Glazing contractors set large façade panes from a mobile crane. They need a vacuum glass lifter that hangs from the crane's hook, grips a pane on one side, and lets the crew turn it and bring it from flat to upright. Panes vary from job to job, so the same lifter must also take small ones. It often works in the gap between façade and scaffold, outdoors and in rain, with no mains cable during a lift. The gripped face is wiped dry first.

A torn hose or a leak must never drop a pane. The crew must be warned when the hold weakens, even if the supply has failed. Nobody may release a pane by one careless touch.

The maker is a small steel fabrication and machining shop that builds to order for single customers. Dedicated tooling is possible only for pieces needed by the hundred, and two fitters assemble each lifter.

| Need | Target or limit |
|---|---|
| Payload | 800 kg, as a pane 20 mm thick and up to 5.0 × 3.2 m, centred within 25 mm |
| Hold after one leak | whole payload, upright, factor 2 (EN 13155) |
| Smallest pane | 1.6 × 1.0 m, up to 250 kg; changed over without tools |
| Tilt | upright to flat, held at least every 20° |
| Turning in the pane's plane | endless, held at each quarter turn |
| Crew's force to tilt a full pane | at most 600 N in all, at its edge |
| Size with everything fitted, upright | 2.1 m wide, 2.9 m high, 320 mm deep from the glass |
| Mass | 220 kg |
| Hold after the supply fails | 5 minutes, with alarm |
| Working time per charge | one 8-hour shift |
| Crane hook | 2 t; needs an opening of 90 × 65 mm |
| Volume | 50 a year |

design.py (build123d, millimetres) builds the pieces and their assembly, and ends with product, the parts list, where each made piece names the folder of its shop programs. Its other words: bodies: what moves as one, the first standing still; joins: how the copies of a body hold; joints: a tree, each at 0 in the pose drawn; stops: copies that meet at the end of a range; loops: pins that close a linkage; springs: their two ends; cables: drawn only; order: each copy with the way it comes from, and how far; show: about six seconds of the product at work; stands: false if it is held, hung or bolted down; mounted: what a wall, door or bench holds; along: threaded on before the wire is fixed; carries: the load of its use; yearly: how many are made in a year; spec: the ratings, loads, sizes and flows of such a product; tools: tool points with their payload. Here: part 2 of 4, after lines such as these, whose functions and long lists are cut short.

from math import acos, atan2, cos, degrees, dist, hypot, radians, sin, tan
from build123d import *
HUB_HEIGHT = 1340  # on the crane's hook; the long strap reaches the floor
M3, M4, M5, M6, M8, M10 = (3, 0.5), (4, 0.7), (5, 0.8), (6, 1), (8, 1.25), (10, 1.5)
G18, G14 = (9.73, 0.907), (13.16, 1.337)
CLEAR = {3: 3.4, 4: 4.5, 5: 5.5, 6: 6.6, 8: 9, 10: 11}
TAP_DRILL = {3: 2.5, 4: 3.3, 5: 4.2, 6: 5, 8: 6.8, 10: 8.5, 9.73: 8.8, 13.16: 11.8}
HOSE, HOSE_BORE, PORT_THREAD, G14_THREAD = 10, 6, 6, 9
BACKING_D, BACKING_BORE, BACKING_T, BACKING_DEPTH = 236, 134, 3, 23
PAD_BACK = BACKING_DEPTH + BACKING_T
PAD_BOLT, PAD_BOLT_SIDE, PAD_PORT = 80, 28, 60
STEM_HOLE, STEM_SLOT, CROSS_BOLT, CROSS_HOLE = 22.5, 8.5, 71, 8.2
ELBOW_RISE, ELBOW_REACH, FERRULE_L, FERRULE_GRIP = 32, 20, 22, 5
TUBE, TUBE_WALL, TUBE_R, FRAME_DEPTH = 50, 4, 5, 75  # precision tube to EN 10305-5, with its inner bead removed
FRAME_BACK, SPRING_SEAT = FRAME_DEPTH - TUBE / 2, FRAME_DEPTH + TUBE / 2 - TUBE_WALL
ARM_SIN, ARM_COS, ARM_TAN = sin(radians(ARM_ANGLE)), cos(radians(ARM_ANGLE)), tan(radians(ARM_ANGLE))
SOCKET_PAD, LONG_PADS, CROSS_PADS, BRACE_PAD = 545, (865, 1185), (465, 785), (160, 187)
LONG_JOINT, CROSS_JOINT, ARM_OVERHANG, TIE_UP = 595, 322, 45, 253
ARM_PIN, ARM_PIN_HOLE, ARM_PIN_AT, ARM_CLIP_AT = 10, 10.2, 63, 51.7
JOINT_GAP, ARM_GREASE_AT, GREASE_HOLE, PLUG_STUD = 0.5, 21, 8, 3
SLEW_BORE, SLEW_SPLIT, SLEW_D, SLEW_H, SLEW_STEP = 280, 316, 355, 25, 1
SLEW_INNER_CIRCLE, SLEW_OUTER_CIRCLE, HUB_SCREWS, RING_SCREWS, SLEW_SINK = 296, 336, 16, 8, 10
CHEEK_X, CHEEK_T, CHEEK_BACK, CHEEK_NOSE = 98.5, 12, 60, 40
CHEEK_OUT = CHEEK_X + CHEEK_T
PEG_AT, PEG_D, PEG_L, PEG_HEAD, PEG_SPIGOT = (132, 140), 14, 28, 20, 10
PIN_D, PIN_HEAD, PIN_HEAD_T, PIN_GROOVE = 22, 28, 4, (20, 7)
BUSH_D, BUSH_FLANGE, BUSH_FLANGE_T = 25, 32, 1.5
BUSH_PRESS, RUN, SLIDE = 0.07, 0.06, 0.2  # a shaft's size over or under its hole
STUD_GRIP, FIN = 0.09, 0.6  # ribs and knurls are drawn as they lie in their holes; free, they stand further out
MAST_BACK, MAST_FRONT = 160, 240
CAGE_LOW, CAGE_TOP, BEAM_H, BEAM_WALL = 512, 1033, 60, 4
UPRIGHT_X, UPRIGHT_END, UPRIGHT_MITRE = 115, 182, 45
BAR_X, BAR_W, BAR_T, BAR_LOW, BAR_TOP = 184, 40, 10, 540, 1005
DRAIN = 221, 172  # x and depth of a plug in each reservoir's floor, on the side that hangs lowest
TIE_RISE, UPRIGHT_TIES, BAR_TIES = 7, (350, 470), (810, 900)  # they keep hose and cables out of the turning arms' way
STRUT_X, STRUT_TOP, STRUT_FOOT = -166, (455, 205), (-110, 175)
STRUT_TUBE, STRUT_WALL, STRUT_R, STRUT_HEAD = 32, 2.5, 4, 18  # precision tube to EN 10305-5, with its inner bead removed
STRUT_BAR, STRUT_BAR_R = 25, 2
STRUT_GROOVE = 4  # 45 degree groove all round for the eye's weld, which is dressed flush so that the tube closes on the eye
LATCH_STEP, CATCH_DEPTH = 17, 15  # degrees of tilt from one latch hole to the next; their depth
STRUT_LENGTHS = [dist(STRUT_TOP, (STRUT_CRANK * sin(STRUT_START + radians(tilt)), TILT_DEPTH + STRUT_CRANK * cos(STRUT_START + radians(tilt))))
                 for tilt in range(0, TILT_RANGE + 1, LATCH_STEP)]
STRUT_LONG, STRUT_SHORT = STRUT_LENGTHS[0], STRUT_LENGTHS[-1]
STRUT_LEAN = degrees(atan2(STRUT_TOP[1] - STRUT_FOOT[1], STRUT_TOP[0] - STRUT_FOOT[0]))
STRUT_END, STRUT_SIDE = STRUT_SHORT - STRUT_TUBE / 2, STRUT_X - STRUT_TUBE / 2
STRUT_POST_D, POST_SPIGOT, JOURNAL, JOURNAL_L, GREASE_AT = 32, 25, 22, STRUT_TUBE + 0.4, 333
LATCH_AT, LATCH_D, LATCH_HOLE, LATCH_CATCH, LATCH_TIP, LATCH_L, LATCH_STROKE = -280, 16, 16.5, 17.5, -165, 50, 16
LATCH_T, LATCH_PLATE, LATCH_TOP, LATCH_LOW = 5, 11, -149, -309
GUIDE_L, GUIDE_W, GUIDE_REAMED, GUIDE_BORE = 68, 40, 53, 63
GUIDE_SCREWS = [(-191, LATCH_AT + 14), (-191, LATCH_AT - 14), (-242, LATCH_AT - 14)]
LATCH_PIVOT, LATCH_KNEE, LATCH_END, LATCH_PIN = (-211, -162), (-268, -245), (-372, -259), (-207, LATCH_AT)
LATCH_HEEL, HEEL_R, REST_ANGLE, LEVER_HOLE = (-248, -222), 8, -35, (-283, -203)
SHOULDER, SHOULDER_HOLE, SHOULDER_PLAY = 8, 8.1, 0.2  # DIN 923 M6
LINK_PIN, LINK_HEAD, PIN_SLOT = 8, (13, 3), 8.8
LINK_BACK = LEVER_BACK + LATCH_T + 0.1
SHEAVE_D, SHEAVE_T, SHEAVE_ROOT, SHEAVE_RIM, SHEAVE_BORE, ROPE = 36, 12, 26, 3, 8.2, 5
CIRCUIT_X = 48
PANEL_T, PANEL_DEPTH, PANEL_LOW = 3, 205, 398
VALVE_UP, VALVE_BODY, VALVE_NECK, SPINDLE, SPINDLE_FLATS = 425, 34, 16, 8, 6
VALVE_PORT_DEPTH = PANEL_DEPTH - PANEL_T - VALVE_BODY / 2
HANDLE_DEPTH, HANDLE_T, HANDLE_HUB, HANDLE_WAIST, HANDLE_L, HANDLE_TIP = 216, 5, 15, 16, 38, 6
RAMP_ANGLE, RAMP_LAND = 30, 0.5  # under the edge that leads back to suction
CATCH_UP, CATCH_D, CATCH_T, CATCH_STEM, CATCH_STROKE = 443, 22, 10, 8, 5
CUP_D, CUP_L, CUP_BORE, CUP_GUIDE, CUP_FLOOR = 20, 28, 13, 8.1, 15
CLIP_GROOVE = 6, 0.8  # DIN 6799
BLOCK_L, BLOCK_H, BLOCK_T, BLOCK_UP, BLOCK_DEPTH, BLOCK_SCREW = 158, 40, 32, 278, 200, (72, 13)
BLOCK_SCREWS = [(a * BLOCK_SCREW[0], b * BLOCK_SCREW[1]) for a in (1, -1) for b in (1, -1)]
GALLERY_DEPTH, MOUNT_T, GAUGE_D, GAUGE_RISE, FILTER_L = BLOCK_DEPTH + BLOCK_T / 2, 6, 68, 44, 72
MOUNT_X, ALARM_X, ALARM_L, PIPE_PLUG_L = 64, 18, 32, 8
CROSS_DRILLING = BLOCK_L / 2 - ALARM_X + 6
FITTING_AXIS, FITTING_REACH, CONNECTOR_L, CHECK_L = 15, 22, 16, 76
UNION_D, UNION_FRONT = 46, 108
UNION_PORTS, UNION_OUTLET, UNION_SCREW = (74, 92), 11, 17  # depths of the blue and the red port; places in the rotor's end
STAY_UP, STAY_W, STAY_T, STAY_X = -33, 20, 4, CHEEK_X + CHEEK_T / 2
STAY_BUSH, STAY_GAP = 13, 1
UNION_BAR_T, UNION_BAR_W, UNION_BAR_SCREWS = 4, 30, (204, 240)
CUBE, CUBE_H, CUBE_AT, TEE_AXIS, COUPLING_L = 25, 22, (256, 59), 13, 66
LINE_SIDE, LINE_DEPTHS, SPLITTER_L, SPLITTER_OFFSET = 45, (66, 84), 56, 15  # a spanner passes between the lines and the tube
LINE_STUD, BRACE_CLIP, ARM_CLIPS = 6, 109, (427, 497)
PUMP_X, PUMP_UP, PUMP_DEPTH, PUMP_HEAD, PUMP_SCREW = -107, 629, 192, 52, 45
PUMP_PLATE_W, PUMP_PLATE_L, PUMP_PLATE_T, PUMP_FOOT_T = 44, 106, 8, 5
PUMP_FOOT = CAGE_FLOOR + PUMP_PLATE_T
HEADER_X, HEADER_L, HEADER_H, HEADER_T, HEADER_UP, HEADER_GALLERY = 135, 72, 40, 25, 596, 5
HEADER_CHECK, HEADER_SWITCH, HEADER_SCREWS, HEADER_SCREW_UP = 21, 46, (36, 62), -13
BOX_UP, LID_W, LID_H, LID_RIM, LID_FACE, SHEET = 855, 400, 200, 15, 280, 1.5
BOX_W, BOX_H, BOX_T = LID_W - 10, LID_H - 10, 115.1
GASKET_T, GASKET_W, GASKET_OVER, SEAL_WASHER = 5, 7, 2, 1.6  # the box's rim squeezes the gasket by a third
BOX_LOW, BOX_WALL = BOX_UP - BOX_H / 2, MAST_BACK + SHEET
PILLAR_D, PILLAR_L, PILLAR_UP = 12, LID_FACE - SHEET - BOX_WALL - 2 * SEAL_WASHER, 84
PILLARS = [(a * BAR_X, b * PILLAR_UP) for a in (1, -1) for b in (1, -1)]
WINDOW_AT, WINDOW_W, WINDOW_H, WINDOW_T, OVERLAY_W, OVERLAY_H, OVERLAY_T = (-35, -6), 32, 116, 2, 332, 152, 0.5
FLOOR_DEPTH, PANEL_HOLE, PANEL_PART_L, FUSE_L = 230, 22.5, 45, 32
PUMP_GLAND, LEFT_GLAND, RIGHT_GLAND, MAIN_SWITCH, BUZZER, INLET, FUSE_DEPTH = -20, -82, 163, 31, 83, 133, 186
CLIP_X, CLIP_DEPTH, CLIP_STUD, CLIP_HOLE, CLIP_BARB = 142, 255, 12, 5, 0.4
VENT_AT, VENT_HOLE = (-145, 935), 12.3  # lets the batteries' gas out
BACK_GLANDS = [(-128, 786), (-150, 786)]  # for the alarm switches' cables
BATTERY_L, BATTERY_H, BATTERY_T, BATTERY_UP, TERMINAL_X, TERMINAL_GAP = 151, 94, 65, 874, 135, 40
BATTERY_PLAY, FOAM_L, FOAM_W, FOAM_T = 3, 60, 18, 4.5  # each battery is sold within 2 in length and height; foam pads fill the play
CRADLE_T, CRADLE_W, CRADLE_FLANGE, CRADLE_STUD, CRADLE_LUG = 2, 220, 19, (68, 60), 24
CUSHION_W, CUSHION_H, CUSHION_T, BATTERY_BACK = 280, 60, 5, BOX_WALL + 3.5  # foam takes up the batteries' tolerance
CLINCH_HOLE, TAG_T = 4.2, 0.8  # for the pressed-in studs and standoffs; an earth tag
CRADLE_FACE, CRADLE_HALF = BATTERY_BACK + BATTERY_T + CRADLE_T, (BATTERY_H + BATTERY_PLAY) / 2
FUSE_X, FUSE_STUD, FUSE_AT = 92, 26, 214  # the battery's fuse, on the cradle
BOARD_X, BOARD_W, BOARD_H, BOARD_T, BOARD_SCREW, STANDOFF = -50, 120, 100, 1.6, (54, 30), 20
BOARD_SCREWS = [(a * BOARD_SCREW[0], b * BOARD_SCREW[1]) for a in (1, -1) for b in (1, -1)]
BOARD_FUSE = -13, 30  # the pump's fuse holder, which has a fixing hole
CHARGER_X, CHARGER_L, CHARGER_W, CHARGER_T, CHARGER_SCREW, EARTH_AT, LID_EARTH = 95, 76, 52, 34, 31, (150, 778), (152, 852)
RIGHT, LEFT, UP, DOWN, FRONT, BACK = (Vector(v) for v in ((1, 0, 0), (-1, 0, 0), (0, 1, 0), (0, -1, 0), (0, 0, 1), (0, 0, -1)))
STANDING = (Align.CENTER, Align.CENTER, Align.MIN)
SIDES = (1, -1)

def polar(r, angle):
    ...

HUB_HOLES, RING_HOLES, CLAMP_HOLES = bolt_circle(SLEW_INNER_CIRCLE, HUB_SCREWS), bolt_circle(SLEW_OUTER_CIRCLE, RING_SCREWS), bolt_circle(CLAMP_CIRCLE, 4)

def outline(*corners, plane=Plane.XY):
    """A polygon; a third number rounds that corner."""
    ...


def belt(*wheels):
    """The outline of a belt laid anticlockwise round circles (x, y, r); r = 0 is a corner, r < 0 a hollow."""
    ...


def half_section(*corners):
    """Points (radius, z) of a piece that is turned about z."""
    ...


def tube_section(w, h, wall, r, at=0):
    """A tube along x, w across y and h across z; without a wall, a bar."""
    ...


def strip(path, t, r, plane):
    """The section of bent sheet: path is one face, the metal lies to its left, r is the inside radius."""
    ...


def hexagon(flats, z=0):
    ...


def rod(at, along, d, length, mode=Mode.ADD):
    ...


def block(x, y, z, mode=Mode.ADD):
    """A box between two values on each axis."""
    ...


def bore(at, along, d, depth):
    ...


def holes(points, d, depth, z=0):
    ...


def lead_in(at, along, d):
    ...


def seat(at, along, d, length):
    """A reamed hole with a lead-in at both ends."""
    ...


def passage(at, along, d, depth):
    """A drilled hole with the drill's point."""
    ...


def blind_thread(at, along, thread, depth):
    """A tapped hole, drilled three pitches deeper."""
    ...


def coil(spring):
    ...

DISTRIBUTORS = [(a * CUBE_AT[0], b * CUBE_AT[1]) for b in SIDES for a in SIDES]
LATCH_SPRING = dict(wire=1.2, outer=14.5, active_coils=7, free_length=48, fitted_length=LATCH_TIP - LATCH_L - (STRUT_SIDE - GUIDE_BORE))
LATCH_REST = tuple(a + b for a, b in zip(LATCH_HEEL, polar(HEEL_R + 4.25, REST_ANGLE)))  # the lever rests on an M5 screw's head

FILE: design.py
def make_strut_tube():
    """x runs down from the upper pivot."""
    half = STRUT_TUBE / 2
    with BuildPart() as part:
        extrude(tube_section(STRUT_TUBE, STRUT_TUBE, STRUT_WALL, STRUT_R, -STRUT_HEAD), STRUT_HEAD + STRUT_END)
        seat((0, -half, 0), UP, JOURNAL, STRUT_TUBE)
        bore((-LATCH_AT, -half, 0), UP, LATCH_HOLE, STRUT_WALL)
        bore((GREASE_AT, 0, half), BACK, GREASE_HOLE, STRUT_WALL)
        bore((GREASE_AT, half, 0), DOWN, GREASE_HOLE, STRUT_WALL)
    return part.part


STRUT_BAR_ENDS = STRUT_TUBE / 2, STRUT_SHORT - JOURNAL / 2 - 3


def make_strut_bar():
    """x runs up from the lower pivot. With the rope let go, the bolt drops into the next of its holes, from upright to flat."""
    with BuildPart() as part:
        extrude(tube_section(STRUT_BAR, STRUT_BAR, 0, STRUT_BAR_R, STRUT_BAR_ENDS[0]), STRUT_BAR_ENDS[1] - STRUT_BAR_ENDS[0])
        for side in (UP, DOWN, FRONT, BACK):
            split(bisect_by=Plane(RIGHT * STRUT_BAR_ENDS[0] + side * (STRUT_BAR / 2 - STRUT_GROOVE), z_dir=RIGHT - side), keep=Keep.TOP)
        for length in STRUT_LENGTHS:
            passage((length + LATCH_AT, STRUT_BAR / 2, 0), DOWN, LATCH_CATCH, CATCH_DEPTH)
    return part.part


def make_strut_eye():
    with BuildPart() as part:
        Box(STRUT_TUBE, STRUT_TUBE, STRUT_TUBE)
        seat((0, 0, -STRUT_TUBE / 2), FRONT, JOURNAL, STRUT_TUBE)
    return part.part


def pin_slot(spare=0):
    """The ends of the plate's slot stop the latch."""
    with BuildSketch() as sketch:
        with Locations((LATCH_PIN[0] - LATCH_STROKE / 2, LATCH_AT)):
            SlotOverall(LATCH_STROKE + LINK_PIN + spare, PIN_SLOT)
    return sketch.sketch


def make_latch_plate():
    edge = STRUT_SIDE - GUIDE_L
    with BuildPart() as part:
        extrude(outline((STRUT_SIDE, LATCH_LOW), (STRUT_SIDE, LATCH_TOP), (edge + 20, LATCH_TOP, 10), (edge, LATCH_TOP - 45, 20), (edge, LATCH_LOW, 3)), LATCH_T)
        extrude(pin_slot(), LATCH_T, mode=Mode.SUBTRACT)
        holes([LATCH_PIVOT], M6[0], LATCH_T)
        holes([LATCH_REST], M5[0], LATCH_T)
        holes(GUIDE_SCREWS, CLEAR[5], LATCH_T)
    return part.part


def make_latch_guide():
    with BuildPart() as part:
        block((STRUT_SIDE - GUIDE_L, STRUT_SIDE), (LATCH_AT - GUIDE_W / 2, LATCH_AT + GUIDE_W / 2), (-LATCH_PLATE, LATCH_PLATE))
        bore((STRUT_SIDE, LATCH_AT, 0), LEFT, LATCH_D, GUIDE_REAMED)
        bore((STRUT_SIDE, LATCH_AT, 0), LEFT, LATCH_D - 0.5, GUIDE_BORE)
        lead_in((STRUT_SIDE, LATCH_AT, 0), LEFT, LATCH_D)
        extrude(pin_slot(2), LATCH_PLATE, mode=Mode.SUBTRACT)
        holes(GUIDE_SCREWS, M5[0], 2 * LATCH_PLATE, -LATCH_PLATE)
    return part.part


def make_latch_bolt():
    """z runs from its tip to the spring."""
    r, pin = (LATCH_D - 0.1) / 2, LATCH_TIP - LATCH_PIN[0]
    with BuildPart() as part:
        revolve(half_section((0, 0), (r - 1.5, 0), (r, 2), (r, LATCH_L), (0, LATCH_L)), Axis.Z)
        bore((r, 0, pin), LEFT, SHOULDER_HOLE, 2 * r)
    return part.part


def make_link_pin():
    """Its head and clip keep it in the link; its shank ends just short of the bolt's far side."""
    r, neck, head, top, tip = (LINK_PIN - RUN) / 2, CLIP_GROOVE[0] / 2, LINK_HEAD[0] / 2, LINK_BACK + LATCH_T, 1.5 - LATCH_D / 2
    groove = LINK_BACK - CLIP_GROOVE[1]
    with BuildPart() as part:
        revolve(half_section((0, tip), (r - 0.5, tip), (r, tip + 0.5), (r, groove), (neck, groove), (neck, LINK_BACK), (r, LINK_BACK), (r, top), (head, top),
                             (head, top + LINK_HEAD[1] - 1), (head - 1, top + LINK_HEAD[1]), (0, top + LINK_HEAD[1])), Axis.Z)
    return part.part


def make_latch_spring():
    return coil(LATCH_SPRING)


def make_latch_lever():
    with BuildPart() as part:
        extrude(belt((*LATCH_PIVOT, 10), (*LATCH_END, 11), (-291, -258, -14), (*LATCH_KNEE, 10), (*LATCH_HEEL, HEEL_R)), LATCH_T, dir=FRONT)
        holes([LATCH_PIVOT], SHOULDER_HOLE, LATCH_T)
        holes([LATCH_KNEE, LATCH_END, LEVER_HOLE], M6[0], LATCH_T)
    return part.part


def make_latch_link():
    with BuildPart() as part:
        extrude(belt((*LATCH_KNEE, 9), (*LATCH_PIN, 9), (-211, -250, 9)), LATCH_T, dir=FRONT)
        holes([LATCH_KNEE, LATCH_PIN], SHOULDER_HOLE, LATCH_T)
    return part.part


def make_rope_sheave():
    with BuildPart() as part:
        Cylinder(SHEAVE_D / 2, SHEAVE_T, align=STANDING)
        revolve(half_section((SHEAVE_ROOT / 2, SHEAVE_RIM), (SHEAVE_D / 2, SHEAVE_RIM), (SHEAVE_D / 2, SHEAVE_T - SHEAVE_RIM), (SHEAVE_ROOT / 2, SHEAVE_T - SHEAVE_RIM)),
                Axis.Z, mode=Mode.SUBTRACT)
        holes([(0, 0)], SHEAVE_BORE, SHEAVE_T)
    return part.part


# ---------------------------------------------------------------- vacuum panel

CATCH_BACK = PANEL_DEPTH + CATCH_STROKE
CUP_BACK = PANEL_DEPTH - PANEL_T - CUP_L
CATCH_SPRING = dict(wire=0.8, outer=12, active_coils=6, free_length=31, fitted_length=CATCH_BACK - CUP_BACK - CUP_FLOOR)


def make_gauge_block():
    """A gallery for each circuit: gauge above, filter below, valve and alarm switch behind. The cross drillings are plugged at the ends."""
    drill = TAP_DRILL[G18[0]]
    with BuildPart() as part:
        Box(BLOCK_L, BLOCK_H, BLOCK_T, align=STANDING)
        for side in SIDES:
            bore((side * CIRCUIT_X, BLOCK_H / 2, BLOCK_T / 2), DOWN, TAP_DRILL[G14[0]], BLOCK_H)
            for s in SIDES:
                bore((side * CIRCUIT_X, s * BLOCK_H / 2, BLOCK_T / 2), DOWN * s, G14[0], 12)
            bore((side * BLOCK_L / 2, 0, BLOCK_T / 2), LEFT * side, G18[0], PIPE_PLUG_L + 2)
            passage((side * BLOCK_L / 2, 0, BLOCK_T / 2), LEFT * side, drill, CROSS_DRILLING)
            for x in (CIRCUIT_X, ALARM_X):
                bore((side * x, 0, 0), FRONT, G18[0], 8)
                bore((side * x, 0, 0), FRONT, drill, BLOCK_T / 2)
        holes(BLOCK_SCREWS, CLEAR[5], BLOCK_T)
    return part.part


def make_header():
    """Joins the red circuit's check valve, switch, reservoir and valve."""
    mid, drill = HEADER_T / 2, TAP_DRILL[G18[0]]
    with BuildPart() as part:
        block((0, HEADER_L), (-HEADER_H / 2, HEADER_H / 2), (0, HEADER_T))
        bore((0, HEADER_GALLERY, mid), RIGHT, drill, HEADER_L)
        bore((0, HEADER_GALLERY, mid), RIGHT, G18[0], 8)
        bore((HEADER_L, HEADER_GALLERY, mid), LEFT, G18[0], 8)
        for at, along, thread, depth in (((HEADER_CHECK, HEADER_H / 2, mid), DOWN, G14, G14_THREAD + 1), ((HEADER_SWITCH, HEADER_GALLERY, HEADER_T), BACK, G18, 8)):
            bore(at, along, thread[0], depth)
            bore(at, along, TAP_DRILL[thread[0]], dist(at, (at[0], HEADER_GALLERY, mid)))
        for x in HEADER_SCREWS:
            blind_thread((x, HEADER_SCREW_UP, 0), FRONT, M5, 14)
    return part.part


def ramp_edge(side):
    """The tapered edge of a valve lever that leads on the way back to suction: a point of it, and its outward normal."""
    normal = Vector(*polar(1, side * degrees(acos((HANDLE_HUB - HANDLE_TIP) / (HANDLE_L - HANDLE_WAIST)))))
    return RIGHT * HANDLE_L + normal * HANDLE_TIP, normal


def valve_lever(side):
    """Its square edge stops at the catch on the way to release; its ramp pushes the catch in on the way back."""
    edge, normal = ramp_edge(side)
    with BuildPart() as part:
        extrude(belt((0, 0, HANDLE_HUB), (HANDLE_WAIST, 0, HANDLE_HUB), (HANDLE_L, 0, HANDLE_TIP), (HANDLE_WAIST, 0, HANDLE_HUB)), HANDLE_T, dir=FRONT)
        with BuildSketch():
            Circle(SPINDLE / 2 + 0.1)
            Rectangle(2 * SPINDLE, SPINDLE_FLATS + 0.2, mode=Mode.INTERSECT)
        extrude(amount=HANDLE_T, mode=Mode.SUBTRACT)
        split(bisect_by=Plane(edge + FRONT * (HANDLE_T - RAMP_LAND), z_dir=FRONT - normal * tan(radians(RAMP_ANGLE))), keep=Keep.TOP)
    return part.part


def make_valve_lever():
    return valve_lever(1)


def make_left_valve_lever():
    return valve_lever(-1)


def make_catch_button():
    """Keeps both levers from release until it is pressed; z is the depth."""
    r, stem, top = CATCH_D / 2, CATCH_STEM / 2 - 0.05, CATCH_BACK + CATCH_T
    neck, groove = CLIP_GROOVE[0] / 2, CUP_BACK - CLIP_GROOVE[1]
    with BuildPart() as part:
        revolve(half_section((0, CUP_BACK - 4), (stem, CUP_BACK - 4), (stem, groove), (neck, groove), (neck, CUP_BACK), (stem, CUP_BACK), (stem, CATCH_BACK),
                             (r, CATCH_BACK), (r, top - 1), (r - 1, top), (0, top)), Axis.Z)
    return part.part


def make_catch_cup():
    with BuildPart() as part:
        Cylinder(CUP_D / 2, CUP_L, align=STANDING)
        bore((0, 0, CUP_L), BACK, CUP_BORE, CUP_L - CUP_FLOOR)
        holes([(0, 0)], CUP_GUIDE, CUP_FLOOR)
    return part.part


def make_catch_spring():
    return coil(CATCH_SPRING)


# ---------------------------------------------------------------- control box

def tray(w, h, depth):
    """Sheet folded up on four sides."""
    bend, gap = 2 * SHEET, SHEET + 0.2  # the corners are drawn as folded; they are TIG-welded shut before painting
    with BuildPart() as part:
        for plane, across, along, way in ((Plane.XZ, w, h, UP), (Plane.YZ, h, w, RIGHT)):
            extrude(strip([(-across / 2, depth), (-across / 2, 0), (across / 2, 0), (across / 2, depth)], SHEET, SHEET, plane), along / 2 - bend - 1, both=True)
        for s in SIDES:
            block((s * w / 2, s * (w / 2 - SHEET)), (gap - h / 2, h / 2 - gap), (bend + 1, depth))
            block((gap - w / 2, w / 2 - gap), (s * h / 2, s * (h / 2 - SHEET)), (bend + 1, depth))
    return part.part


FLOOR_HOLES = [(LEFT_GLAND, FLOOR_DEPTH, 16.3), (PUMP_GLAND, FLOOR_DEPTH, 16.3), (RIGHT_GLAND, FLOOR_DEPTH, 12.3), (MAIN_SWITCH, FUSE_DEPTH, 12.3),
               *[(x, FLOOR_DEPTH, PANEL_HOLE) for x in (MAIN_SWITCH, BUZZER, INLET)], *[(a * CLIP_X + b * CLIP_STUD, CLIP_DEPTH, CLIP_HOLE) for a in SIDES for b in SIDES]]
CRADLE_STUDS = [(a * CRADLE_STUD[0], BATTERY_UP + b * CRADLE_STUD[1]) for a in SIDES for b in SIDES]


def make_control_box():
    with BuildPart() as part:
        add(tray(BOX_W, BOX_H, BOX_T))
        holes(PILLARS, CLEAR[6], SHEET)
        holes([(x, up - BOX_UP) for x, up in CRADLE_STUDS + [EARTH_AT]], CLINCH_HOLE, SHEET)
        holes([(x, up - BOX_UP) for x, up in (VENT_AT, *BACK_GLANDS)], VENT_HOLE, SHEET)
        for x, depth, d in FLOOR_HOLES:
            bore((x, -BOX_H / 2, depth - MAST_BACK), UP, d, SHEET)
    return part.part


def window_sketch(play=0):
    with BuildSketch() as sketch:
        RectangleRounded(WINDOW_W - play, WINDOW_H - play, 4)
    return sketch.sketch


def make_box_lid():
    """Its face is at z = 0, and x runs to the left."""
    with BuildPart() as part:
        add(tray(LID_W, LID_H, LID_RIM))
        holes(PILLARS, CLEAR[6], SHEET)
        holes([(-LID_EARTH[0], LID_EARTH[1] - BOX_UP)], CLINCH_HOLE, SHEET)  # under the overlay
        extrude(Pos(-WINDOW_AT[0], WINDOW_AT[1]) * window_sketch(), SHEET, mode=Mode.SUBTRACT)
    return part.part


def make_lid_gasket():
    with BuildPart() as part:
        with BuildSketch():
            for over, mode in ((GASKET_OVER, Mode.ADD), (GASKET_OVER - GASKET_W, Mode.SUBTRACT)):
                RectangleRounded(BOX_W + 2 * over, BOX_H + 2 * over, 1, mode=mode)
        extrude(amount=GASKET_T)
    return part.part


def make_lamp_window():
    with BuildPart() as part:
        extrude(window_sketch(-20), WINDOW_T)
    return part.part


def make_front_overlay():
    with BuildPart() as part:
        with BuildSketch():
            RectangleRounded(OVERLAY_W, OVERLAY_H, 2)
        extrude(amount=OVERLAY_T)
        extrude(Pos(*WINDOW_AT) * window_sketch(-5), OVERLAY_T, mode=Mode.SUBTRACT)
    return part.part


def make_lid_pillar():
    with BuildPart() as part:
        extrude(hexagon(PILLAR_D), PILLAR_L)
        blind_thread((0, 0, 0), FRONT, M6, 17)
        blind_thread((0, 0, PILLAR_L), BACK, M6, 14)
    return part.part


def make_battery_cradle():
    """Presses both batteries into their cushion, and carries the board, the charger and the fuse."""
    h, deep, end = CRADLE_HALF, CRADLE_FACE - CRADLE_T - BOX_WALL, BATTERY_L + BATTERY_PLAY
    hat = [(-h - CRADLE_FLANGE, 0), (-h, 0), (-h, deep), (h, deep), (h, 0), (h + CRADLE_FLANGE, 0)]
    lugs = [(-end, deep - CRADLE_LUG), (-end, deep), (end, deep), (end, deep - CRADLE_LUG)]
    with BuildPart() as part:
        extrude(strip(hat, CRADLE_T, CRADLE_T, Plane.YZ), CRADLE_W / 2, both=True)
        extrude(strip(lugs, CRADLE_T, CRADLE_T, Plane.XZ), h - 10, both=True)
        holes([(x, up - BATTERY_UP) for x, up in CRADLE_STUDS], CLEAR[5], CRADLE_T)
        holes([(CHARGER_X, s * CHARGER_SCREW) for s in SIDES], CLINCH_HOLE, CRADLE_T, deep)
        holes([(BOARD_X + x, y) for x, y in BOARD_SCREWS], CLINCH_HOLE, CRADLE_T, deep)
        bore((FUSE_X, h, FUSE_AT - FUSE_STUD - BOX_WALL), UP, CLINCH_HOLE, CRADLE_T)
    return part.part


def make_battery_cushion():
    with BuildPart() as part:
        with BuildSketch():
            RectangleRounded(CUSHION_W, CUSHION_H, 3)
        extrude(amount=CUSHION_T)
    return part.part


def make_battery_pad():
    with BuildPart() as part:
        with BuildSketch():
            RectangleRounded(FOAM_L, FOAM_W, 3)
        extrude(amount=FOAM_T)
    return part.part


def make_control_board():
    with BuildPart() as part:
        with BuildSketch():
            Rectangle(BOARD_W, BOARD_H)
        extrude(amount=BOARD_T)
        holes(BOARD_SCREWS, 3.2, BOARD_T)
        holes([BOARD_FUSE], 2.7, BOARD_T)
    return part.part


# ---------------------------------------------------------------- standard parts

HEADS = {"cap": {4: (7, 4), 5: (8.5, 5), 6: (10, 6), 8: (13, 8)}, "hex": {6: (10, 4), 8: (13, 5.3), 10: (16, 6.4)},
         "button": {5: (9.5, 2.75)}, "pan": {3: (5.6, 2.4), 4: (8, 3.1), 6: (12, 4.6)}}


def make_screw(head, d, length):
    across, high = HEADS[head][d]
    r = across / 2
    with BuildPart() as part:
        if head == "hex":
            extrude(hexagon(across), high)
        else:
            edge = {"cap": (high - 0.1 * d, r - 0.1 * d), "button": (0.3 * high, 0.42 * r), "pan": (0.45 * high, 0.6 * r)}[head]
            revolve(half_section((0, 0), (r, 0), (r, edge[0]), (edge[1], high), (0, high)), Axis.Z)
            extrude(hexagon(0.8 * d if head == "cap" else 0.55 * d, high), -0.55 * high, mode=Mode.SUBTRACT)
        rod((0, 0, 0), BACK, d, length)
    return part.part


def make_set_screw(d, length, socket):
    """Also a pipe plug; z = 0 is its top."""
    with BuildPart() as part:
        revolve(half_section((0, 0), (d / 2, 0), (d / 2, 0.6 - length), (d / 2 - 0.6, -length), (0, -length)), Axis.Z)
        extrude(hexagon(socket), -4, mode=Mode.SUBTRACT)
    return part.part


def make_tilt_bush():
    """z = 0 is the cheek's inner face."""
    r = (BUSH_D + BUSH_PRESS) / 2
    with BuildPart() as part:
        revolve(half_section((PIN_D / 2, -BUSH_FLANGE_T), (BUSH_FLANGE / 2, -BUSH_FLANGE_T), (BUSH_FLANGE / 2, 0), (r, 0), (r, CHEEK_T - 1), (r - 0.4, CHEEK_T),
                             (PIN_D / 2, CHEEK_T)), Axis.Z)
        lead_in((0, 0, -BUSH_FLANGE_T), FRONT, PIN_D)
    return part.part


def make_nut(d, flats, high, collar=0):
    with BuildPart() as part:
        extrude(hexagon(flats), high)
        if collar:
            rod((0, 0, high), FRONT, 0.9 * flats, collar)
        bore((0, 0, 0), FRONT, d, high + collar)
    return part.part


def make_ring(inside, outside, high):
    """A washer, a standoff or a plain plug."""
    with BuildPart() as part:
        Cylinder(outside / 2, high, align=STANDING)
        if inside:
            Hole(inside / 2)
    return part.part


def make_e_clip():
    with BuildPart() as part:
        add(make_ring(6, 12, 0.7))
        block((0, 6), (-2.5, 2.5), (0, 0.7), Mode.SUBTRACT)
    return part.part


def make_shoulder_screw(shoulder):
    """DIN 923 M6; z = 0 is where its shoulder seats."""
    top = shoulder + SHOULDER_PLAY
    with BuildPart() as part:
        revolve(half_section((0, -9), (3, -9), (3, 0), (SHOULDER / 2 - 0.02, 0), (SHOULDER / 2 - 0.02, top), (6.5, top), (6.5, top + 2.3), (5.5, top + 3.1), (0, top + 3.1)), Axis.Z)
        block((-7, 7), (-0.8, 0.8), (top + 1.6, top + 4), Mode.SUBTRACT)
    return part.part


def make_arm_pin():
    r = (ARM_PIN - RUN) / 2
    with BuildPart() as part:
        revolve(half_section((0, -60), (r - 1, -60), (r, -58.5), (r, 0), (9, 0), (9, 3), (8, 4), (0, 4)), Axis.Z)
        bore((-ARM_PIN / 2, 0, -ARM_CLIP_AT), RIGHT, 3.2, ARM_PIN)
    return part.part


def make_arm_clip():
    """A spring cotter; its straight leg lies along x."""
    with BuildPart() as part:
        with BuildLine():
            Line((12, 0), (-18, 0))
            ThreePointArc((-18, 0), (-23, 5), (-18, 10))
            Line((-18, 10), (4, 10))
        with BuildSketch(Plane.YZ.offset(12)):
            Circle(1.5)
        sweep()
    return part.part


def finned_stud(hole, length):
    """A plastic stud along -z, with a fin every 1.5."""
    rod((0, 0, 0), BACK, hole - 2 * FIN, length)
    for k in range(int(length / 1.5)):
        rod((0, 0, -1.5 * k - 0.5), BACK, hole + STUD_GRIP, 0.7)


def make_grease_plug():
    with BuildPart() as part:
        revolve(half_section((0, 0), (7, 0), (7, 4, 3), (0, 4)), Axis.Z)
        finned_stud(GREASE_HOLE, PLUG_STUD)
    return part.part


def make_stay_bush():
    with BuildPart() as part:
        rod((0, 0, 0), FRONT, 1.04 * STAY_BUSH, STAY_T)
        rod((0, 0, STAY_T), FRONT, STAY_BUSH + 3, STAY_GAP)
        holes([(0, 0)], SHOULDER - 0.04, STAY_T + STAY_GAP)
    return part.part


def make_clinch_stud():
    """Its knurled head lies flush with the sheet's far face, at z = 0."""
    with BuildPart() as part:
        rod((0, 0, 0), FRONT, CLINCH_HOLE + STUD_GRIP, SHEET)
        rod((0, 0, 0), FRONT, M4[0], 10)
    return part.part


def make_earth_tag():
    """A toothed ring with a 6.3 mm tab, which stands up at +x."""
    with BuildPart() as part:
        add(make_ring(4.3, 9, TAG_T))
        block((3, 10), (-3.15, 3.15), (0, TAG_T))
        block((10 - TAG_T, 10), (-3.15, 3.15), (0, 8))
    return part.part


def make_line_clip():
    """Holds both lines beside a tube, along x."""
    reach = LINE_SIDE - TUBE / 2
    with BuildPart() as part:
        block((-5, 5), (-18, 18), (0, reach + 4))
        for depth in LINE_DEPTHS:
            bore((-5, depth - FRAME_DEPTH, reach), RIGHT, 14, 10)
        finned_stud(LINE_STUD, TUBE_WALL)
    return part.part


def make_cable_tie():
    """On a push-in foot; what it holds runs along x."""
    with BuildPart() as part:
        block((-4, 4), (-4, 4), (0, 2.5))
        rod((-2, 0, TIE_RISE), RIGHT, HOSE + 2.4, 4)
        bore((-4, 0, TIE_RISE), RIGHT, HOSE, 8)
        finned_stud(CLEAR[5], PLUG_STUD)
    return part.part


def make_tube_plug(w, h, wall, deep):
    w, h, r = w - 2 * wall, h - 2 * wall, TUBE_R - wall
    with BuildPart() as part:
        extrude(tube_section(w + 2 * wall, h + 2 * wall, 0, TUBE_R), 4)
        extrude(tube_section(w - 2 * FIN, h - 2 * FIN, 2, r), -deep)
        for at in range(2, deep, 3):
            extrude(tube_section(w + STUD_GRIP, h + STUD_GRIP, 2, r, -at), -1)
    return part.part


def make_gland(d, flats, dome, high):
    with BuildPart() as part:
        rod((0, 0, -8), FRONT, d, 8)
        extrude(hexagon(flats), 3.5)
        revolve(half_section((0, 3.5), (0.4 * flats, 3.5), (0.4 * flats, 5.5), (dome / 2, 5.5), (dome / 2, high - 5), (0.4 * flats, high), (0, high)), Axis.Z)
        bore((0, 0, -8), FRONT, d / 2, high + 8)
    return part.part


# ---------------------------------------------------------------- bought units

def make_slewing_ring(outer):
    with BuildPart() as part:
        Cylinder((SLEW_D if outer else SLEW_SPLIT - 0.1) / 2, SLEW_H, align=STANDING)
        holes([(0, 0)], SLEW_SPLIT if outer else SLEW_BORE, SLEW_H)
        if outer:
            holes(RING_HOLES, CLEAR[8], SLEW_H)
            holes(RING_HOLES, 13.6, SLEW_SINK)
        else:
            holes(HUB_HOLES, M8[0], SLEW_H)
    return part.part


def make_union_housing():
    """z is the depth."""
    r = UNION_D / 2
    with BuildPart() as part:
        revolve(half_section((15, CHEEK_BACK), (r, CHEEK_BACK), (r, UNION_FRONT - 2), (r - 2, UNION_FRONT), (17.5, UNION_FRONT), (17.5, UNION_FRONT - 6), (15, UNION_FRONT - 6)), Axis.Z)
        block((-7, 7), (STAY_UP - 7, -r + 3), (CHEEK_BACK + STAY_GAP, CHEEK_BACK + STAY_GAP + 10))
        holes([(0, STAY_UP)], M6[0], 10, CHEEK_BACK + STAY_GAP)
        for s, depth in zip(SIDES, UNION_PORTS):
            rod((s * (r - 4), 0, depth), RIGHT * s, 16, 4)
            bore((s * r, 0, depth), LEFT * s, G18[0], 9)
    return part.part


def make_union_rotor():
    """Each passage runs from a port in its end to a ring groove of its own, with seals on both sides; z is the depth."""
    with BuildPart() as part:
        revolve(half_section((0, FRAME_BACK), (22, FRAME_BACK), (22, CHEEK_BACK - 0.1), (14.95, CHEEK_BACK - 0.1), (14.95, UNION_FRONT - 5.9), (17, UNION_FRONT - 5.9),
                             (17, UNION_FRONT - 2), (0, UNION_FRONT - 2)), Axis.Z)
        extrude(hexagon(10, UNION_FRONT - 2), -4, mode=Mode.SUBTRACT)
        holes([(s * UNION_SCREW, 0) for s in SIDES], M4[0], 9, FRAME_BACK)
        for s, depth in zip(SIDES, UNION_PORTS):
            revolve(half_section((11.5, depth - 3.5), (15, depth - 3.5), (15, depth + 3.5), (11.5, depth + 3.5)), Axis.Z, mode=Mode.SUBTRACT)
            bore((0, -s * UNION_OUTLET, FRAME_BACK), FRONT, G18[0], 8.5)
            bore((0, -s * 7, FRAME_BACK + PORT_THREAD), FRONT, HOSE_BORE, depth - FRAME_BACK - PORT_THREAD + 3.2)
            bore((0, -s * 7, depth), DOWN * s, 5, 8)
    return part.part


def fitting_foot(thread, flats, high=5):
    """The threaded stud and hexagon of a fitting; z = 0 is where it seats."""
    rod((0, 0, 0), BACK, thread[0], G14_THREAD if thread == G14 else PORT_THREAD)
    extrude(hexagon(flats), high)


def hose_socket(mouth, inward, through):
    bore(mouth, inward, HOSE, 8)
    bore(mouth, inward, HOSE_BORE, through)


def make_pad_elbow():
    """Swivel elbow with a stop cock; the hose leaves along x."""
    with BuildPart() as part:
        rod((0, 0, 0), BACK, G14[0], G14_THREAD + BACKING_T)
        extrude(hexagon(19), 6)
        rod((0, 0, 6), FRONT, 17, ELBOW_RISE + 1)
        rod((0, 0, ELBOW_RISE), RIGHT, 12, ELBOW_REACH)
        rod((ELBOW_REACH, 0, ELBOW_RISE), RIGHT, HOSE, FERRULE_GRIP)
        rod((0, 0, 17), LEFT, 7, 13)
        block((-16, -12), (-9, 9), (14, 20))
        bore((0, 0, ELBOW_RISE + 3), BACK, HOSE_BORE, ELBOW_RISE + 3 + G14_THREAD + BACKING_T)
        bore((0, 0, ELBOW_RISE), RIGHT, HOSE_BORE - 1, ELBOW_REACH + FERRULE_GRIP)
    return part.part


def make_push_in_elbow():
    with BuildPart() as part:
        fitting_foot(G18, 14)
        rod((0, 0, 5), FRONT, 13, FITTING_AXIS + 2)
        rod((0, 0, FITTING_AXIS), RIGHT, 14.4, FITTING_REACH)
        bore((0, 0, FITTING_AXIS + 4), BACK, HOSE_BORE + 0.5, FITTING_AXIS + 4 + PORT_THREAD)
        hose_socket((FITTING_REACH, 0, FITTING_AXIS), LEFT, FITTING_REACH)
    return part.part


def make_push_in_connector():
    with BuildPart() as part:
        fitting_foot(G18, 15, 8)
        rod((0, 0, 8), FRONT, 14, CONNECTOR_L - 8)
        hose_socket((0, 0, CONNECTOR_L), BACK, CONNECTOR_L + PORT_THREAD)
    return part.part

def make_distributor_tee():
    """Its long parallel stud clamps a distributor, or the union's rotor, to the union bar."""
    with BuildPart() as part:
        rod((0, 0, 0), BACK, G18[0], PORT_THREAD + UNION_BAR_T)
        extrude(hexagon(15), 4)
        rod((0, 0, 4), FRONT, 13, TEE_AXIS - 4)
        rod((-FITTING_REACH, 0, TEE_AXIS), RIGHT, 14.4, 2 * FITTING_REACH)
        bore((0, 0, TEE_AXIS), BACK, HOSE_BORE - 1, TEE_AXIS + PORT_THREAD + UNION_BAR_T)
        for s in SIDES:
            hose_socket((s * FITTING_REACH, 0, TEE_AXIS), LEFT * s, FITTING_REACH)
    return part.part


def make_pump_branch():
    """Push-in Y; its outlets lie side by side along x."""
    with BuildPart() as part:
        fitting_foot(G18, 15, 8)
        with BuildSketch(Plane.XY.offset(8)):
            SlotCenterToCenter(SPLITTER_OFFSET, 15)
        extrude(amount=36)
        bore((0, 0, 16), BACK, HOSE_BORE, 16 + PORT_THREAD)
        bore((-SPLITTER_OFFSET / 2, 0, 16), RIGHT, HOSE_BORE - 1, SPLITTER_OFFSET)
        for s in SIDES:
            hose_socket((s * SPLITTER_OFFSET / 2, 0, 44), BACK, 31.5)
    return part.part


def coupling_body(start):
    """A self-closing socket with its plug and hose ferrule, up to z = COUPLING_L."""
    return half_section((0, start), (7, start), (7, 14), (8.5, 15), (8.5, 30), (7, 31), (7, 36), (6, 37), (6, 43), (7, 44), (7, COUPLING_L), (0, COUPLING_L))


def make_screwed_coupling():
    with BuildPart() as part:
        fitting_foot(G18, 15, 8)
        revolve(coupling_body(8), Axis.Z)
        hose_socket((0, 0, COUPLING_L), BACK, COUPLING_L + PORT_THREAD)
    return part.part


def make_line_coupling():
    with BuildPart() as part:
        revolve(coupling_body(0), Axis.Z)
        bore((0, 0, 0), FRONT, HOSE, COUPLING_L)
    return part.part


def make_line_splitter():
    """The line runs through along z; the branch leaves beside its upper end."""
    with BuildPart() as part:
        rod((0, 0, 0), FRONT, 14, SPLITTER_L)
        block((0, SPLITTER_OFFSET + 5), (-5, 5), (22, 36))
        rod((SPLITTER_OFFSET, 0, 26), FRONT, 14, SPLITTER_L - 26)
        bore((0, 0, 0), FRONT, HOSE, SPLITTER_L)
        bore((0, 0, 30), RIGHT, HOSE_BORE - 1, SPLITTER_OFFSET)
        hose_socket((SPLITTER_OFFSET, 0, SPLITTER_L), BACK, SPLITTER_L - 26)
    return part.part


def make_check_valve():
    with BuildPart() as part:
        fitting_foot(G14, 19, 10)
        revolve(half_section((0, 10), (9, 10), (12, 16), (12, 46), (8, 52), (8, 60), (7, 60), (7, CHECK_L), (0, CHECK_L)), Axis.Z)
        hose_socket((0, 0, CHECK_L), BACK, CHECK_L + G14_THREAD)
    return part.part


def make_vacuum_switch():
    with BuildPart() as part:
        fitting_foot(G18, 14, 10)
        extrude(hexagon(24, 10), 14)
        rod((0, 0, 24), FRONT, 22, 14)
        bore((0, 0, -PORT_THREAD), FRONT, 3, 16)
    return part.part


def make_alarm_switch():
    """Its cable leaves along z."""
    with BuildPart() as part:
        fitting_foot(G18, 14, 8)
        revolve(half_section((0, 8), (10, 8), (10, ALARM_L - 8), (4, ALARM_L - 6), (3, ALARM_L), (0, ALARM_L)), Axis.Z)
        bore((0, 0, -PORT_THREAD), FRONT, 3, 14)
    return part.part


def make_switch_boot():
    with BuildPart() as part:
        revolve(half_section((3, 38), (11, 38), (11, 44), (5.5, 52), (5.5, 62), (3, 62)), Axis.Z)
    return part.part


def make_line_filter():
    """Hangs under the gauge block; the air from the pads enters at its lower end."""
    with BuildPart() as part:
        fitting_foot(G14, 17, 10)
        revolve(half_section((0, 10), (15, 10), (15, 17), (12, 19), (12, FILTER_L - 14), (13, FILTER_L - 13), (13, FILTER_L - 9), (8, FILTER_L - 8), (8, FILTER_L), (0, FILTER_L)), Axis.Z)
        bore((0, 0, FILTER_L), BACK, G18[0], 8)
        bore((0, 0, FILTER_L), BACK, HOSE_BORE, FILTER_L + G14_THREAD)
    return part.part


def make_gauge_case():
    """Faces +z; the stem points to -y."""
    r = GAUGE_D / 2
    with BuildPart() as part:
        revolve(half_section((0, -14), (r - 3, -14), (r - 3, 9), (r, 9), (r, 14), (r - 2, 16), (r - 4.5, 16), (r - 4.5, 10), (0, 10)), Axis.Z)
        block((-7, 7), (-GAUGE_RISE, 6 - r), (-7, 7))
        rod((0, -GAUGE_RISE, 0), DOWN, G14[0], 10)
        bore((0, -GAUGE_RISE - 10, 0), UP, 3, 15)
    return part.part


def make_gauge_dial():
    r = GAUGE_D / 2 - 4.5
    with BuildPart() as part:
        rod((0, 0, 10), FRONT, 2 * r, 2)
        with BuildSketch(Plane.XY.offset(12)):
            with PolarLocations(r - 4.5, 11, -45, 270, endpoint=True):
                Rectangle(5, 0.8)
        extrude(amount=-0.3, mode=Mode.SUBTRACT)
        holes([(0, 0)], 2, 2, 10)
    return part.part


def make_gauge_window():
    return make_ring(0, GAUGE_D - 9, 1.5)


def make_gauge_pointer():
    with BuildPart() as part:
        extrude(Pos(0, 0, 12) * Rot(0, 0, 145) * belt((-12, 0, 1.5), (0, 0, 2.5), (23, 0, 0.4), (0, 0, 2.5)), 1, dir=FRONT)
        rod((0, 0, 10), FRONT, 2, 2)
    return part.part


def make_valve_body():
    """z = 0 is the panel's back. Reservoir above, pads behind, vents at the sides."""
    half = VALVE_BODY / 2
    with BuildPart() as part:
        block((-half, half), (-half, half), (-VALVE_BODY, 0))
        rod((0, 0, 0), FRONT, VALVE_NECK, PANEL_T + 7)
        bore((0, 0, PANEL_T + 7), BACK, 12, PANEL_T + 7 + half)
        rod((0, 0, -half - 7), FRONT, 18, 14, Mode.SUBTRACT)
        for at, along in (((0, half, -half), DOWN), ((0, 0, -VALVE_BODY), FRONT)):
            bore(at, along, G18[0], 8)
            bore(at, along, HOSE_BORE, half)
        bore((-half, 0, -half), RIGHT, HOSE_BORE, VALVE_BODY)
    return part.part


def make_valve_spindle():
    half, shoulder = VALVE_BODY / 2, HANDLE_DEPTH - PANEL_DEPTH + PANEL_T
    with BuildPart() as part:
        with BuildSketch(Plane.XY.offset(shoulder)):
            Circle(SPINDLE / 2)
            Rectangle(2 * SPINDLE, SPINDLE_FLATS, mode=Mode.INTERSECT)
        extrude(amount=HANDLE_T - 0.3)
        rod((0, 0, shoulder), BACK, 11.9, shoulder + half)
        rod((0, 0, -half - 6.95), FRONT, 17.9, 13.9)
        bore((0, 0, -half), UP, HOSE_BORE - 1, half)
        bore((0, 0, -half + 3), BACK, HOSE_BORE, half)
        bore((0, 0, shoulder + HANDLE_T), BACK, M4[0], 12)
    return part.part


def make_vacuum_pump():
    """Diaphragm pump; its origin is on the motor's axis under the head."""
    foot = PUMP_FOOT - PUMP_UP
    with BuildPart() as part:
        revolve(outline((-46, 0), (-46, 14), (-40, 16), (-40, 40, 6), (20, 40), (20, 36), (28, 36), (28, 40), (50, 40), (50, 37), (178, 37, 4), (178, 20), (184, 18), (184, 0)), Axis.X)
        rod((0, 20, 0), UP, 58, PUMP_HEAD - 30)
        extrude(Plane((0, PUMP_HEAD - 10, 0), x_dir=RIGHT, z_dir=UP) * outline((-38, -38, 9), (38, -38, 9), (38, 38, 9), (-38, 38, 9)), 20)
        block((-9, 9), (PUMP_HEAD, PUMP_HEAD + 22), (-38, 38))
        block((-20, 20), (foot, foot + PUMP_FOOT_T), (-PUMP_SCREW - 7, PUMP_SCREW + 7))
        block((-14, 14), (foot, -30), (-20, 20))
        for s in SIDES:
            rod((150, s * 8, s * 18), Vector(0, 0.4, 0.9) * s, 22, 24)  # brush caps
            rod((20, 22, s * 33), RIGHT, 11, 42)  # tie bolts
            bore((0, foot, s * PUMP_SCREW), UP, CLEAR[5], PUMP_FOOT_T)
        bore((38, PUMP_HEAD, 20), LEFT, G18[0], 9)
        bore((38, PUMP_HEAD, 20), LEFT, HOSE_BORE, 76)
    return part.part


def make_battery():
    """Its terminals stand at the +x end."""
    with BuildPart() as part:
        Box(BATTERY_L, BATTERY_H, BATTERY_T)
        fillet(part.edges(), 3)
        for s in SIDES:
            block((TERMINAL_X - BATTERY_L / 2 - 3, TERMINAL_X - BATTERY_L / 2 + 3), (BATTERY_H / 2, BATTERY_H / 2 + 6), (s * TERMINAL_GAP / 2 - 2.5, s * TERMINAL_GAP / 2 + 2.5))
    return part.part


def make_charger():
    with BuildPart() as part:
        Box(CHARGER_L, CHARGER_W - 2, CHARGER_T, align=STANDING)
        block((-10, 10), (-CHARGER_SCREW - 5, CHARGER_SCREW + 5), (0, 3))
        holes([(0, s * CHARGER_SCREW) for s in SIDES], CLEAR[4], 3)
    return part.part


def make_blade_fuse():
    """A holder with a foot toward +y; the fuse is drawn toward -y, and z = 0 is its underside."""
    with BuildPart() as part:
        block((-14, 14), (-14, 10), (0, 12))
        block((-6, 6), (0, FUSE_STUD + 6), (0, 2))
        holes([(0, FUSE_STUD)], CLEAR[4], 2)
    return part.part


def make_breather():
    """z = 0 is the box's back."""
    with BuildPart() as part:
        rod((0, 0, 0), BACK, 12, 8)
        extrude(hexagon(17), 6)
        bore((0, 0, -8), FRONT, 7, 12)
        bore((-10, 0, 3), RIGHT, 2, 20)
    return part.part


def make_panel_part(d, bezel, high, deep, knob=0, socket=0):
    """A switch, buzzer, inlet or fuse holder with a threaded barrel; z = 0 is the panel's face."""
    with BuildPart() as part:
        revolve(half_section((0, -deep), (d / 2, -deep), (d / 2, 0), (bezel / 2, 0), (bezel / 2, high - 2), (bezel / 2 - 2, high), (0, high)), Axis.Z)
        if knob:
            block((-bezel / 2 + 3, bezel / 2 - 3), (-3, 3), (high, high + knob))
        if socket:
            bore((0, 0, high), BACK, socket, high - 2)
    return part.part


def make_lid_clip():
    """Its tongue lies over the lid's rim; its split studs snap through the box's floor."""
    step, r = (LID_H - BOX_H) / 2, CLIP_HOLE / 2 - 0.05
    stud = half_section((0, 0), (r, 0), (r, -SHEET), (r + CLIP_BARB, -SHEET), (r - 0.6, -SHEET - 3), (0, -SHEET - 3))
    with BuildPart() as part:
        block((-19, 19), (-5, 8), (0, step + 2))
        block((-19, 19), (8, 18), (step, step + 2))
        for s in SIDES:
            revolve(Pos(s * CLIP_STUD, 0) * stud, Axis((s * CLIP_STUD, 0, 0), FRONT))
            block((s * CLIP_STUD - 0.7, s * CLIP_STUD + 0.7), (-4, 4), (0, -SHEET - 3), Mode.SUBTRACT)
    return part.part


# Stations of the securing straps: x, up, depth, width and twist.
STRAP_T = 3
STRAP_RUNS = {-1: [(-130, 60, 156, 34, 0), (-146, 0, 156, 46, 0), (-160, -110, 140, 50, 0), (-166, -300, 134, 50, 0), (-171, -620, 134, 50, 0), (-170, -900, 134, 48, 0),
                   (-163, -1100, 134, 44, 35), (-156, -HUB_HEIGHT, 134, 44, 70)],
              1: [(138, 60, 156, 32, 0), (162, 0, 156, 44, 0), (183, -110, 140, 46, 0), (208, -300, 134, 46, 0), (250, -480, 134, 50, 0), (292, -660, 134, 52, 0), (326, -810, 134, 50, 0)]}


def make_strap(side):
    """Webbing with an eye sewn round its peg, which is its origin."""
    peg = Vector(side * (CHEEK_OUT + PEG_L / 2), *PEG_AT)
    r = PEG_D / 2
    with BuildPart() as part:
        sections = []
        for x, up, depth, width, twist in [(peg.X, peg.Y - r - 8, peg.Z, PEG_L - 4, 0), *STRAP_RUNS[side]]:
            plane = Plane(Vector(x, up, depth) - peg, x_dir=RIGHT.rotate(Axis.Y, twist), z_dir=DOWN)
            sections.append(plane * outline((-width / 2, -STRAP_T / 2), (width / 2, -STRAP_T / 2), (width / 2, STRAP_T / 2), (-width / 2, STRAP_T / 2)))
        loft(sections, ruled=True)
        extrude(Plane.YZ * belt((0, 0, r + STRAP_T), (-r - 14, 0, STRAP_T)), PEG_L / 2 - 1.5, both=True)
        bore((-PEG_L / 2, 0, 0), RIGHT, PEG_D, PEG_L)
    return part.part


# ---------------------------------------------------------------- places

def on(at, z=FRONT, x=None):
    """A place whose own z, and x if given, point those ways."""
    z = Vector(z).normalized()
    if x is None:
        x = RIGHT if abs(z.X) < 1e-6 else UP if abs(z.Y) < 1e-6 else FRONT
    return Location(Plane(at, x_dir=x, z_dir=z))


def point(place, *at):
    return (place * Pos(*at)).position


def way(place, along):
    return point(place, *along) - place.position


def heading(angle):
    return Vector(*polar(1, angle))


def on_arm(corner, r, side=0, depth=FRAME_DEPTH):
    """Beside a long arm; side counts away from the vertical."""
    return Vector(corner[0] * (r * ARM_SIN + side * ARM_COS), corner[1] * (r * ARM_COS - side * ARM_SIN), depth)


def on_brace(corner, along, side=0, depth=FRAME_DEPTH):
    return Vector(corner[0] * (BRACE_PAD[0] - along * ARM_SIN + side * ARM_COS), corner[1] * (BRACE_PAD[1] + along * ARM_COS + side * ARM_SIN), depth)


def side_plate(x):
    return on((x, 0, 0), RIGHT, UP)


LIFTER = Pos(0, 0, HUB_HEIGHT) * Rot(90, 0, 0)
STRUT = Pos(0, *STRUT_TOP) * Rot(STRUT_LEAN, 0, 0)
CORNERS = [(1, 1), (-1, -1), (-1, 1), (1, -1)]
ARM_WAYS = [on_arm(c, 1, 0, 0) for c in CORNERS] + [RIGHT, LEFT]
BRACE_WAYS = [on_brace(c, 1) - on_brace(c, 0) for c in CORNERS]
ARMS = [on((0, 0, FRAME_DEPTH), FRONT, w) for w in ARM_WAYS]
JOINTS = [arm * Pos(r, 0, 0) for arm, r in zip(ARMS, 4 * [LONG_JOINT] + 2 * [CROSS_JOINT])]
ARM_ENDS = [arm * Pos(r + ARM_OVERHANG, 0, 0) for arm, r in zip(ARMS, 4 * [LONG_PADS[-1]] + 2 * [CROSS_PADS[-1]])]
BRACES = [on(on_brace(c, 0), FRONT, w) for c, w in zip(CORNERS, BRACE_WAYS)]
OUTSIDES = [on_arm(c, 0, 1, 0) for c in CORNERS] + [UP, UP]
ARM_PINS = [on(point(j, ARM_PIN_AT, 0, 0) + out * TUBE / 2, out, FRONT) for j, out in zip(JOINTS, OUTSIDES)]


def pad(centre, along, head_side, port, hose):
    """The places of one pad: its rubber, bridge, cross bolt and elbow. port and hose are directions."""
    centre = Vector(centre.X, centre.Y, 0)
    seal = on(centre, FRONT, port.rotate(Axis.Z, -45))
    return dict(seal=seal, bridge=on(centre, FRONT, along), bolt=on(centre + head_side * TUBE / 2 + FRONT * CROSS_BOLT, head_side, along),
                elbow=on(point(seal, PAD_PORT, PAD_PORT, PAD_BACK), FRONT, hose))


PADS = []  # each corner's brace, socket, middle and outer pad, then the cross arms'
for c, arm, brace, out in zip(CORNERS, ARM_WAYS, BRACE_WAYS, OUTSIDES):
    beside, hand = on_brace(c, 0, 1) - on_brace(c, 0), -c[0] * c[1]
    PADS += [pad(on_brace(c, 0), brace, beside, beside - brace, brace), pad(on_arm(c, SOCKET_PAD), arm, out, out + arm, -arm),
             *[pad(on_arm(c, r), arm, out, out + arm * hand, out * splay - arm) for r, splay in zip(LONG_PADS, (-0.15, 0.35))]]
PADS += [pad(RIGHT * CROSS_PADS[0], RIGHT, UP, UP + RIGHT, heading(135)), pad(RIGHT * CROSS_PADS[1], RIGHT, UP, DOWN + LEFT, heading(215)),
         pad(LEFT * CROSS_PADS[0], LEFT, UP, DOWN + LEFT, heading(295)), pad(LEFT * CROSS_PADS[1], LEFT, UP, UP + RIGHT, heading(35))]
FERRULES = [p["elbow"] * on((ELBOW_REACH, 0, ELBOW_RISE), RIGHT) for p in PADS]

CUBES = [on((x, up, FRAME_BACK), FRONT, heading(45 if up > 0 else 225)) for x, up in DISTRIBUTORS]
CUBE_TEES = [on((x, up, FRAME_BACK - UNION_BAR_T), BACK, RIGHT if x > 0 else LEFT) for x, up in DISTRIBUTORS]


def cube_port(x, up, outward):
    along = Vector(outward * x / abs(x), up / abs(up)).normalized()
    return on(Vector(x, up, FRAME_BACK + CUBE_H / 2) + along * CUBE / 2, along, FRONT)


CUBE_COUPLINGS, CUBE_CONNECTORS = ([cube_port(x, up, outward) for x, up in DISTRIBUTORS] for outward in SIDES)
# Two lines run to each corner: the first feeds its brace and middle pads, the second its socket and outer pads.
LINES = [LINE_DEPTHS[::-1] if c[0] > 0 else LINE_DEPTHS for c in CORNERS]
SPLITTERS = [place for c, arm, brace, out, depths in zip(CORNERS, ARM_WAYS, BRACE_WAYS, OUTSIDES, LINES)
             for place in (on(on_brace(c, BRACE_CLIP + 7, LINE_SIDE, depths[0]), -brace, on_brace(c, 0, 1) - on_brace(c, 0)), on(on_arm(c, ARM_CLIPS[0] - 12, LINE_SIDE, depths[1]), arm, out))]
LINE_COUPLINGS = [on(on_arm(c, r - 7, LINE_SIDE, depth), arm, out) for c, arm, out, depths in zip(CORNERS, ARM_WAYS, OUTSIDES, LINES) for r, depth in zip(ARM_CLIPS, depths)]
LINE_CLIPS = [place for c, arm, brace, out in zip(CORNERS, ARM_WAYS, BRACE_WAYS, OUTSIDES)
              for place in (on(on_brace(c, BRACE_CLIP, TUBE / 2), on_brace(c, 0, 1) - on_brace(c, 0), brace), *[on(on_arm(c, r, TUBE / 2), out, arm) for r in ARM_CLIPS])]
UNION_ELBOWS = [on((s * UNION_D / 2, 0, depth), RIGHT * s, FRONT.rotate(Axis.X, -15)) for s, depth in zip(SIDES, UNION_PORTS)]
UNION_TEES = [on((0, s * UNION_OUTLET, FRAME_BACK - UNION_BAR_T), BACK, RIGHT) for s in SIDES]  # red above, blue below
GREASE_PLUGS = [STRUT * Pos(STRUT_X, -GREASE_AT, STRUT_TUBE / 2), STRUT * on((STRUT_X + STRUT_TUBE / 2, -GREASE_AT, 0), RIGHT), *[j * Pos(ARM_GREASE_AT, 0, TUBE / 2) for j in JOINTS]]

CIRCUITS = [CIRCUIT_X, -CIRCUIT_X]  # red on the right, blue on the left
VALVES = [on((x, VALVE_UP, PANEL_DEPTH - PANEL_T), FRONT, RIGHT) for x in CIRCUITS]
HANDLES = [on((x, VALVE_UP, HANDLE_DEPTH), FRONT, LEFT * s) for x, s in zip(CIRCUITS, SIDES)]
GAUGES = [Pos(x, BLOCK_UP + BLOCK_H / 2 + GAUGE_RISE, GALLERY_DEPTH) for x in CIRCUITS]
FILTERS = [on((x, BLOCK_UP - BLOCK_H / 2, GALLERY_DEPTH), DOWN) for x in CIRCUITS]
FILTER_ELBOWS = [on(point(f, 0, 0, FILTER_L), DOWN, along) for f, along in zip(FILTERS, (LEFT - FRONT * 0.2, RIGHT + FRONT * 0.45))]
BLOCK_ELBOWS = [on((x, BLOCK_UP, BLOCK_DEPTH), BACK, UP) for x in CIRCUITS]
VALVE_ELBOWS = [on(point(v, 0, 0, -VALVE_BODY), BACK, DOWN) for v in VALVES]
VALVE_INLETS = [on((x, VALVE_UP + VALVE_BODY / 2, VALVE_PORT_DEPTH), UP, BACK.rotate(Axis.Y, -swivel)) for x, swivel in zip(CIRCUITS, (45, 30))]
ALARM_SWITCHES = [on((s * ALARM_X, BLOCK_UP, BLOCK_DEPTH), BACK) for s in SIDES]
PIPE_PLUGS = [*[on((DRAIN[0], up - 3, DRAIN[1]), DOWN) for up in (CAGE_LOW, CAGE_TOP - BEAM_H)], *[on((s * BLOCK_L / 2, BLOCK_UP, GALLERY_DEPTH), RIGHT * s) for s in SIDES]]
TIES = [*[on((-UPRIGHT_X, up, MAST_BACK), BACK, UP) for up in UPRIGHT_TIES], on((-HEADER_X - HEADER_SCREWS[0], HEADER_UP + HEADER_SCREW_UP, MAST_BACK - BAR_T), BACK, UP),
        *[on((HEADER_X + HEADER_SCREWS[0], up, MAST_BACK - BAR_T), BACK, UP) for up in BAR_TIES]]
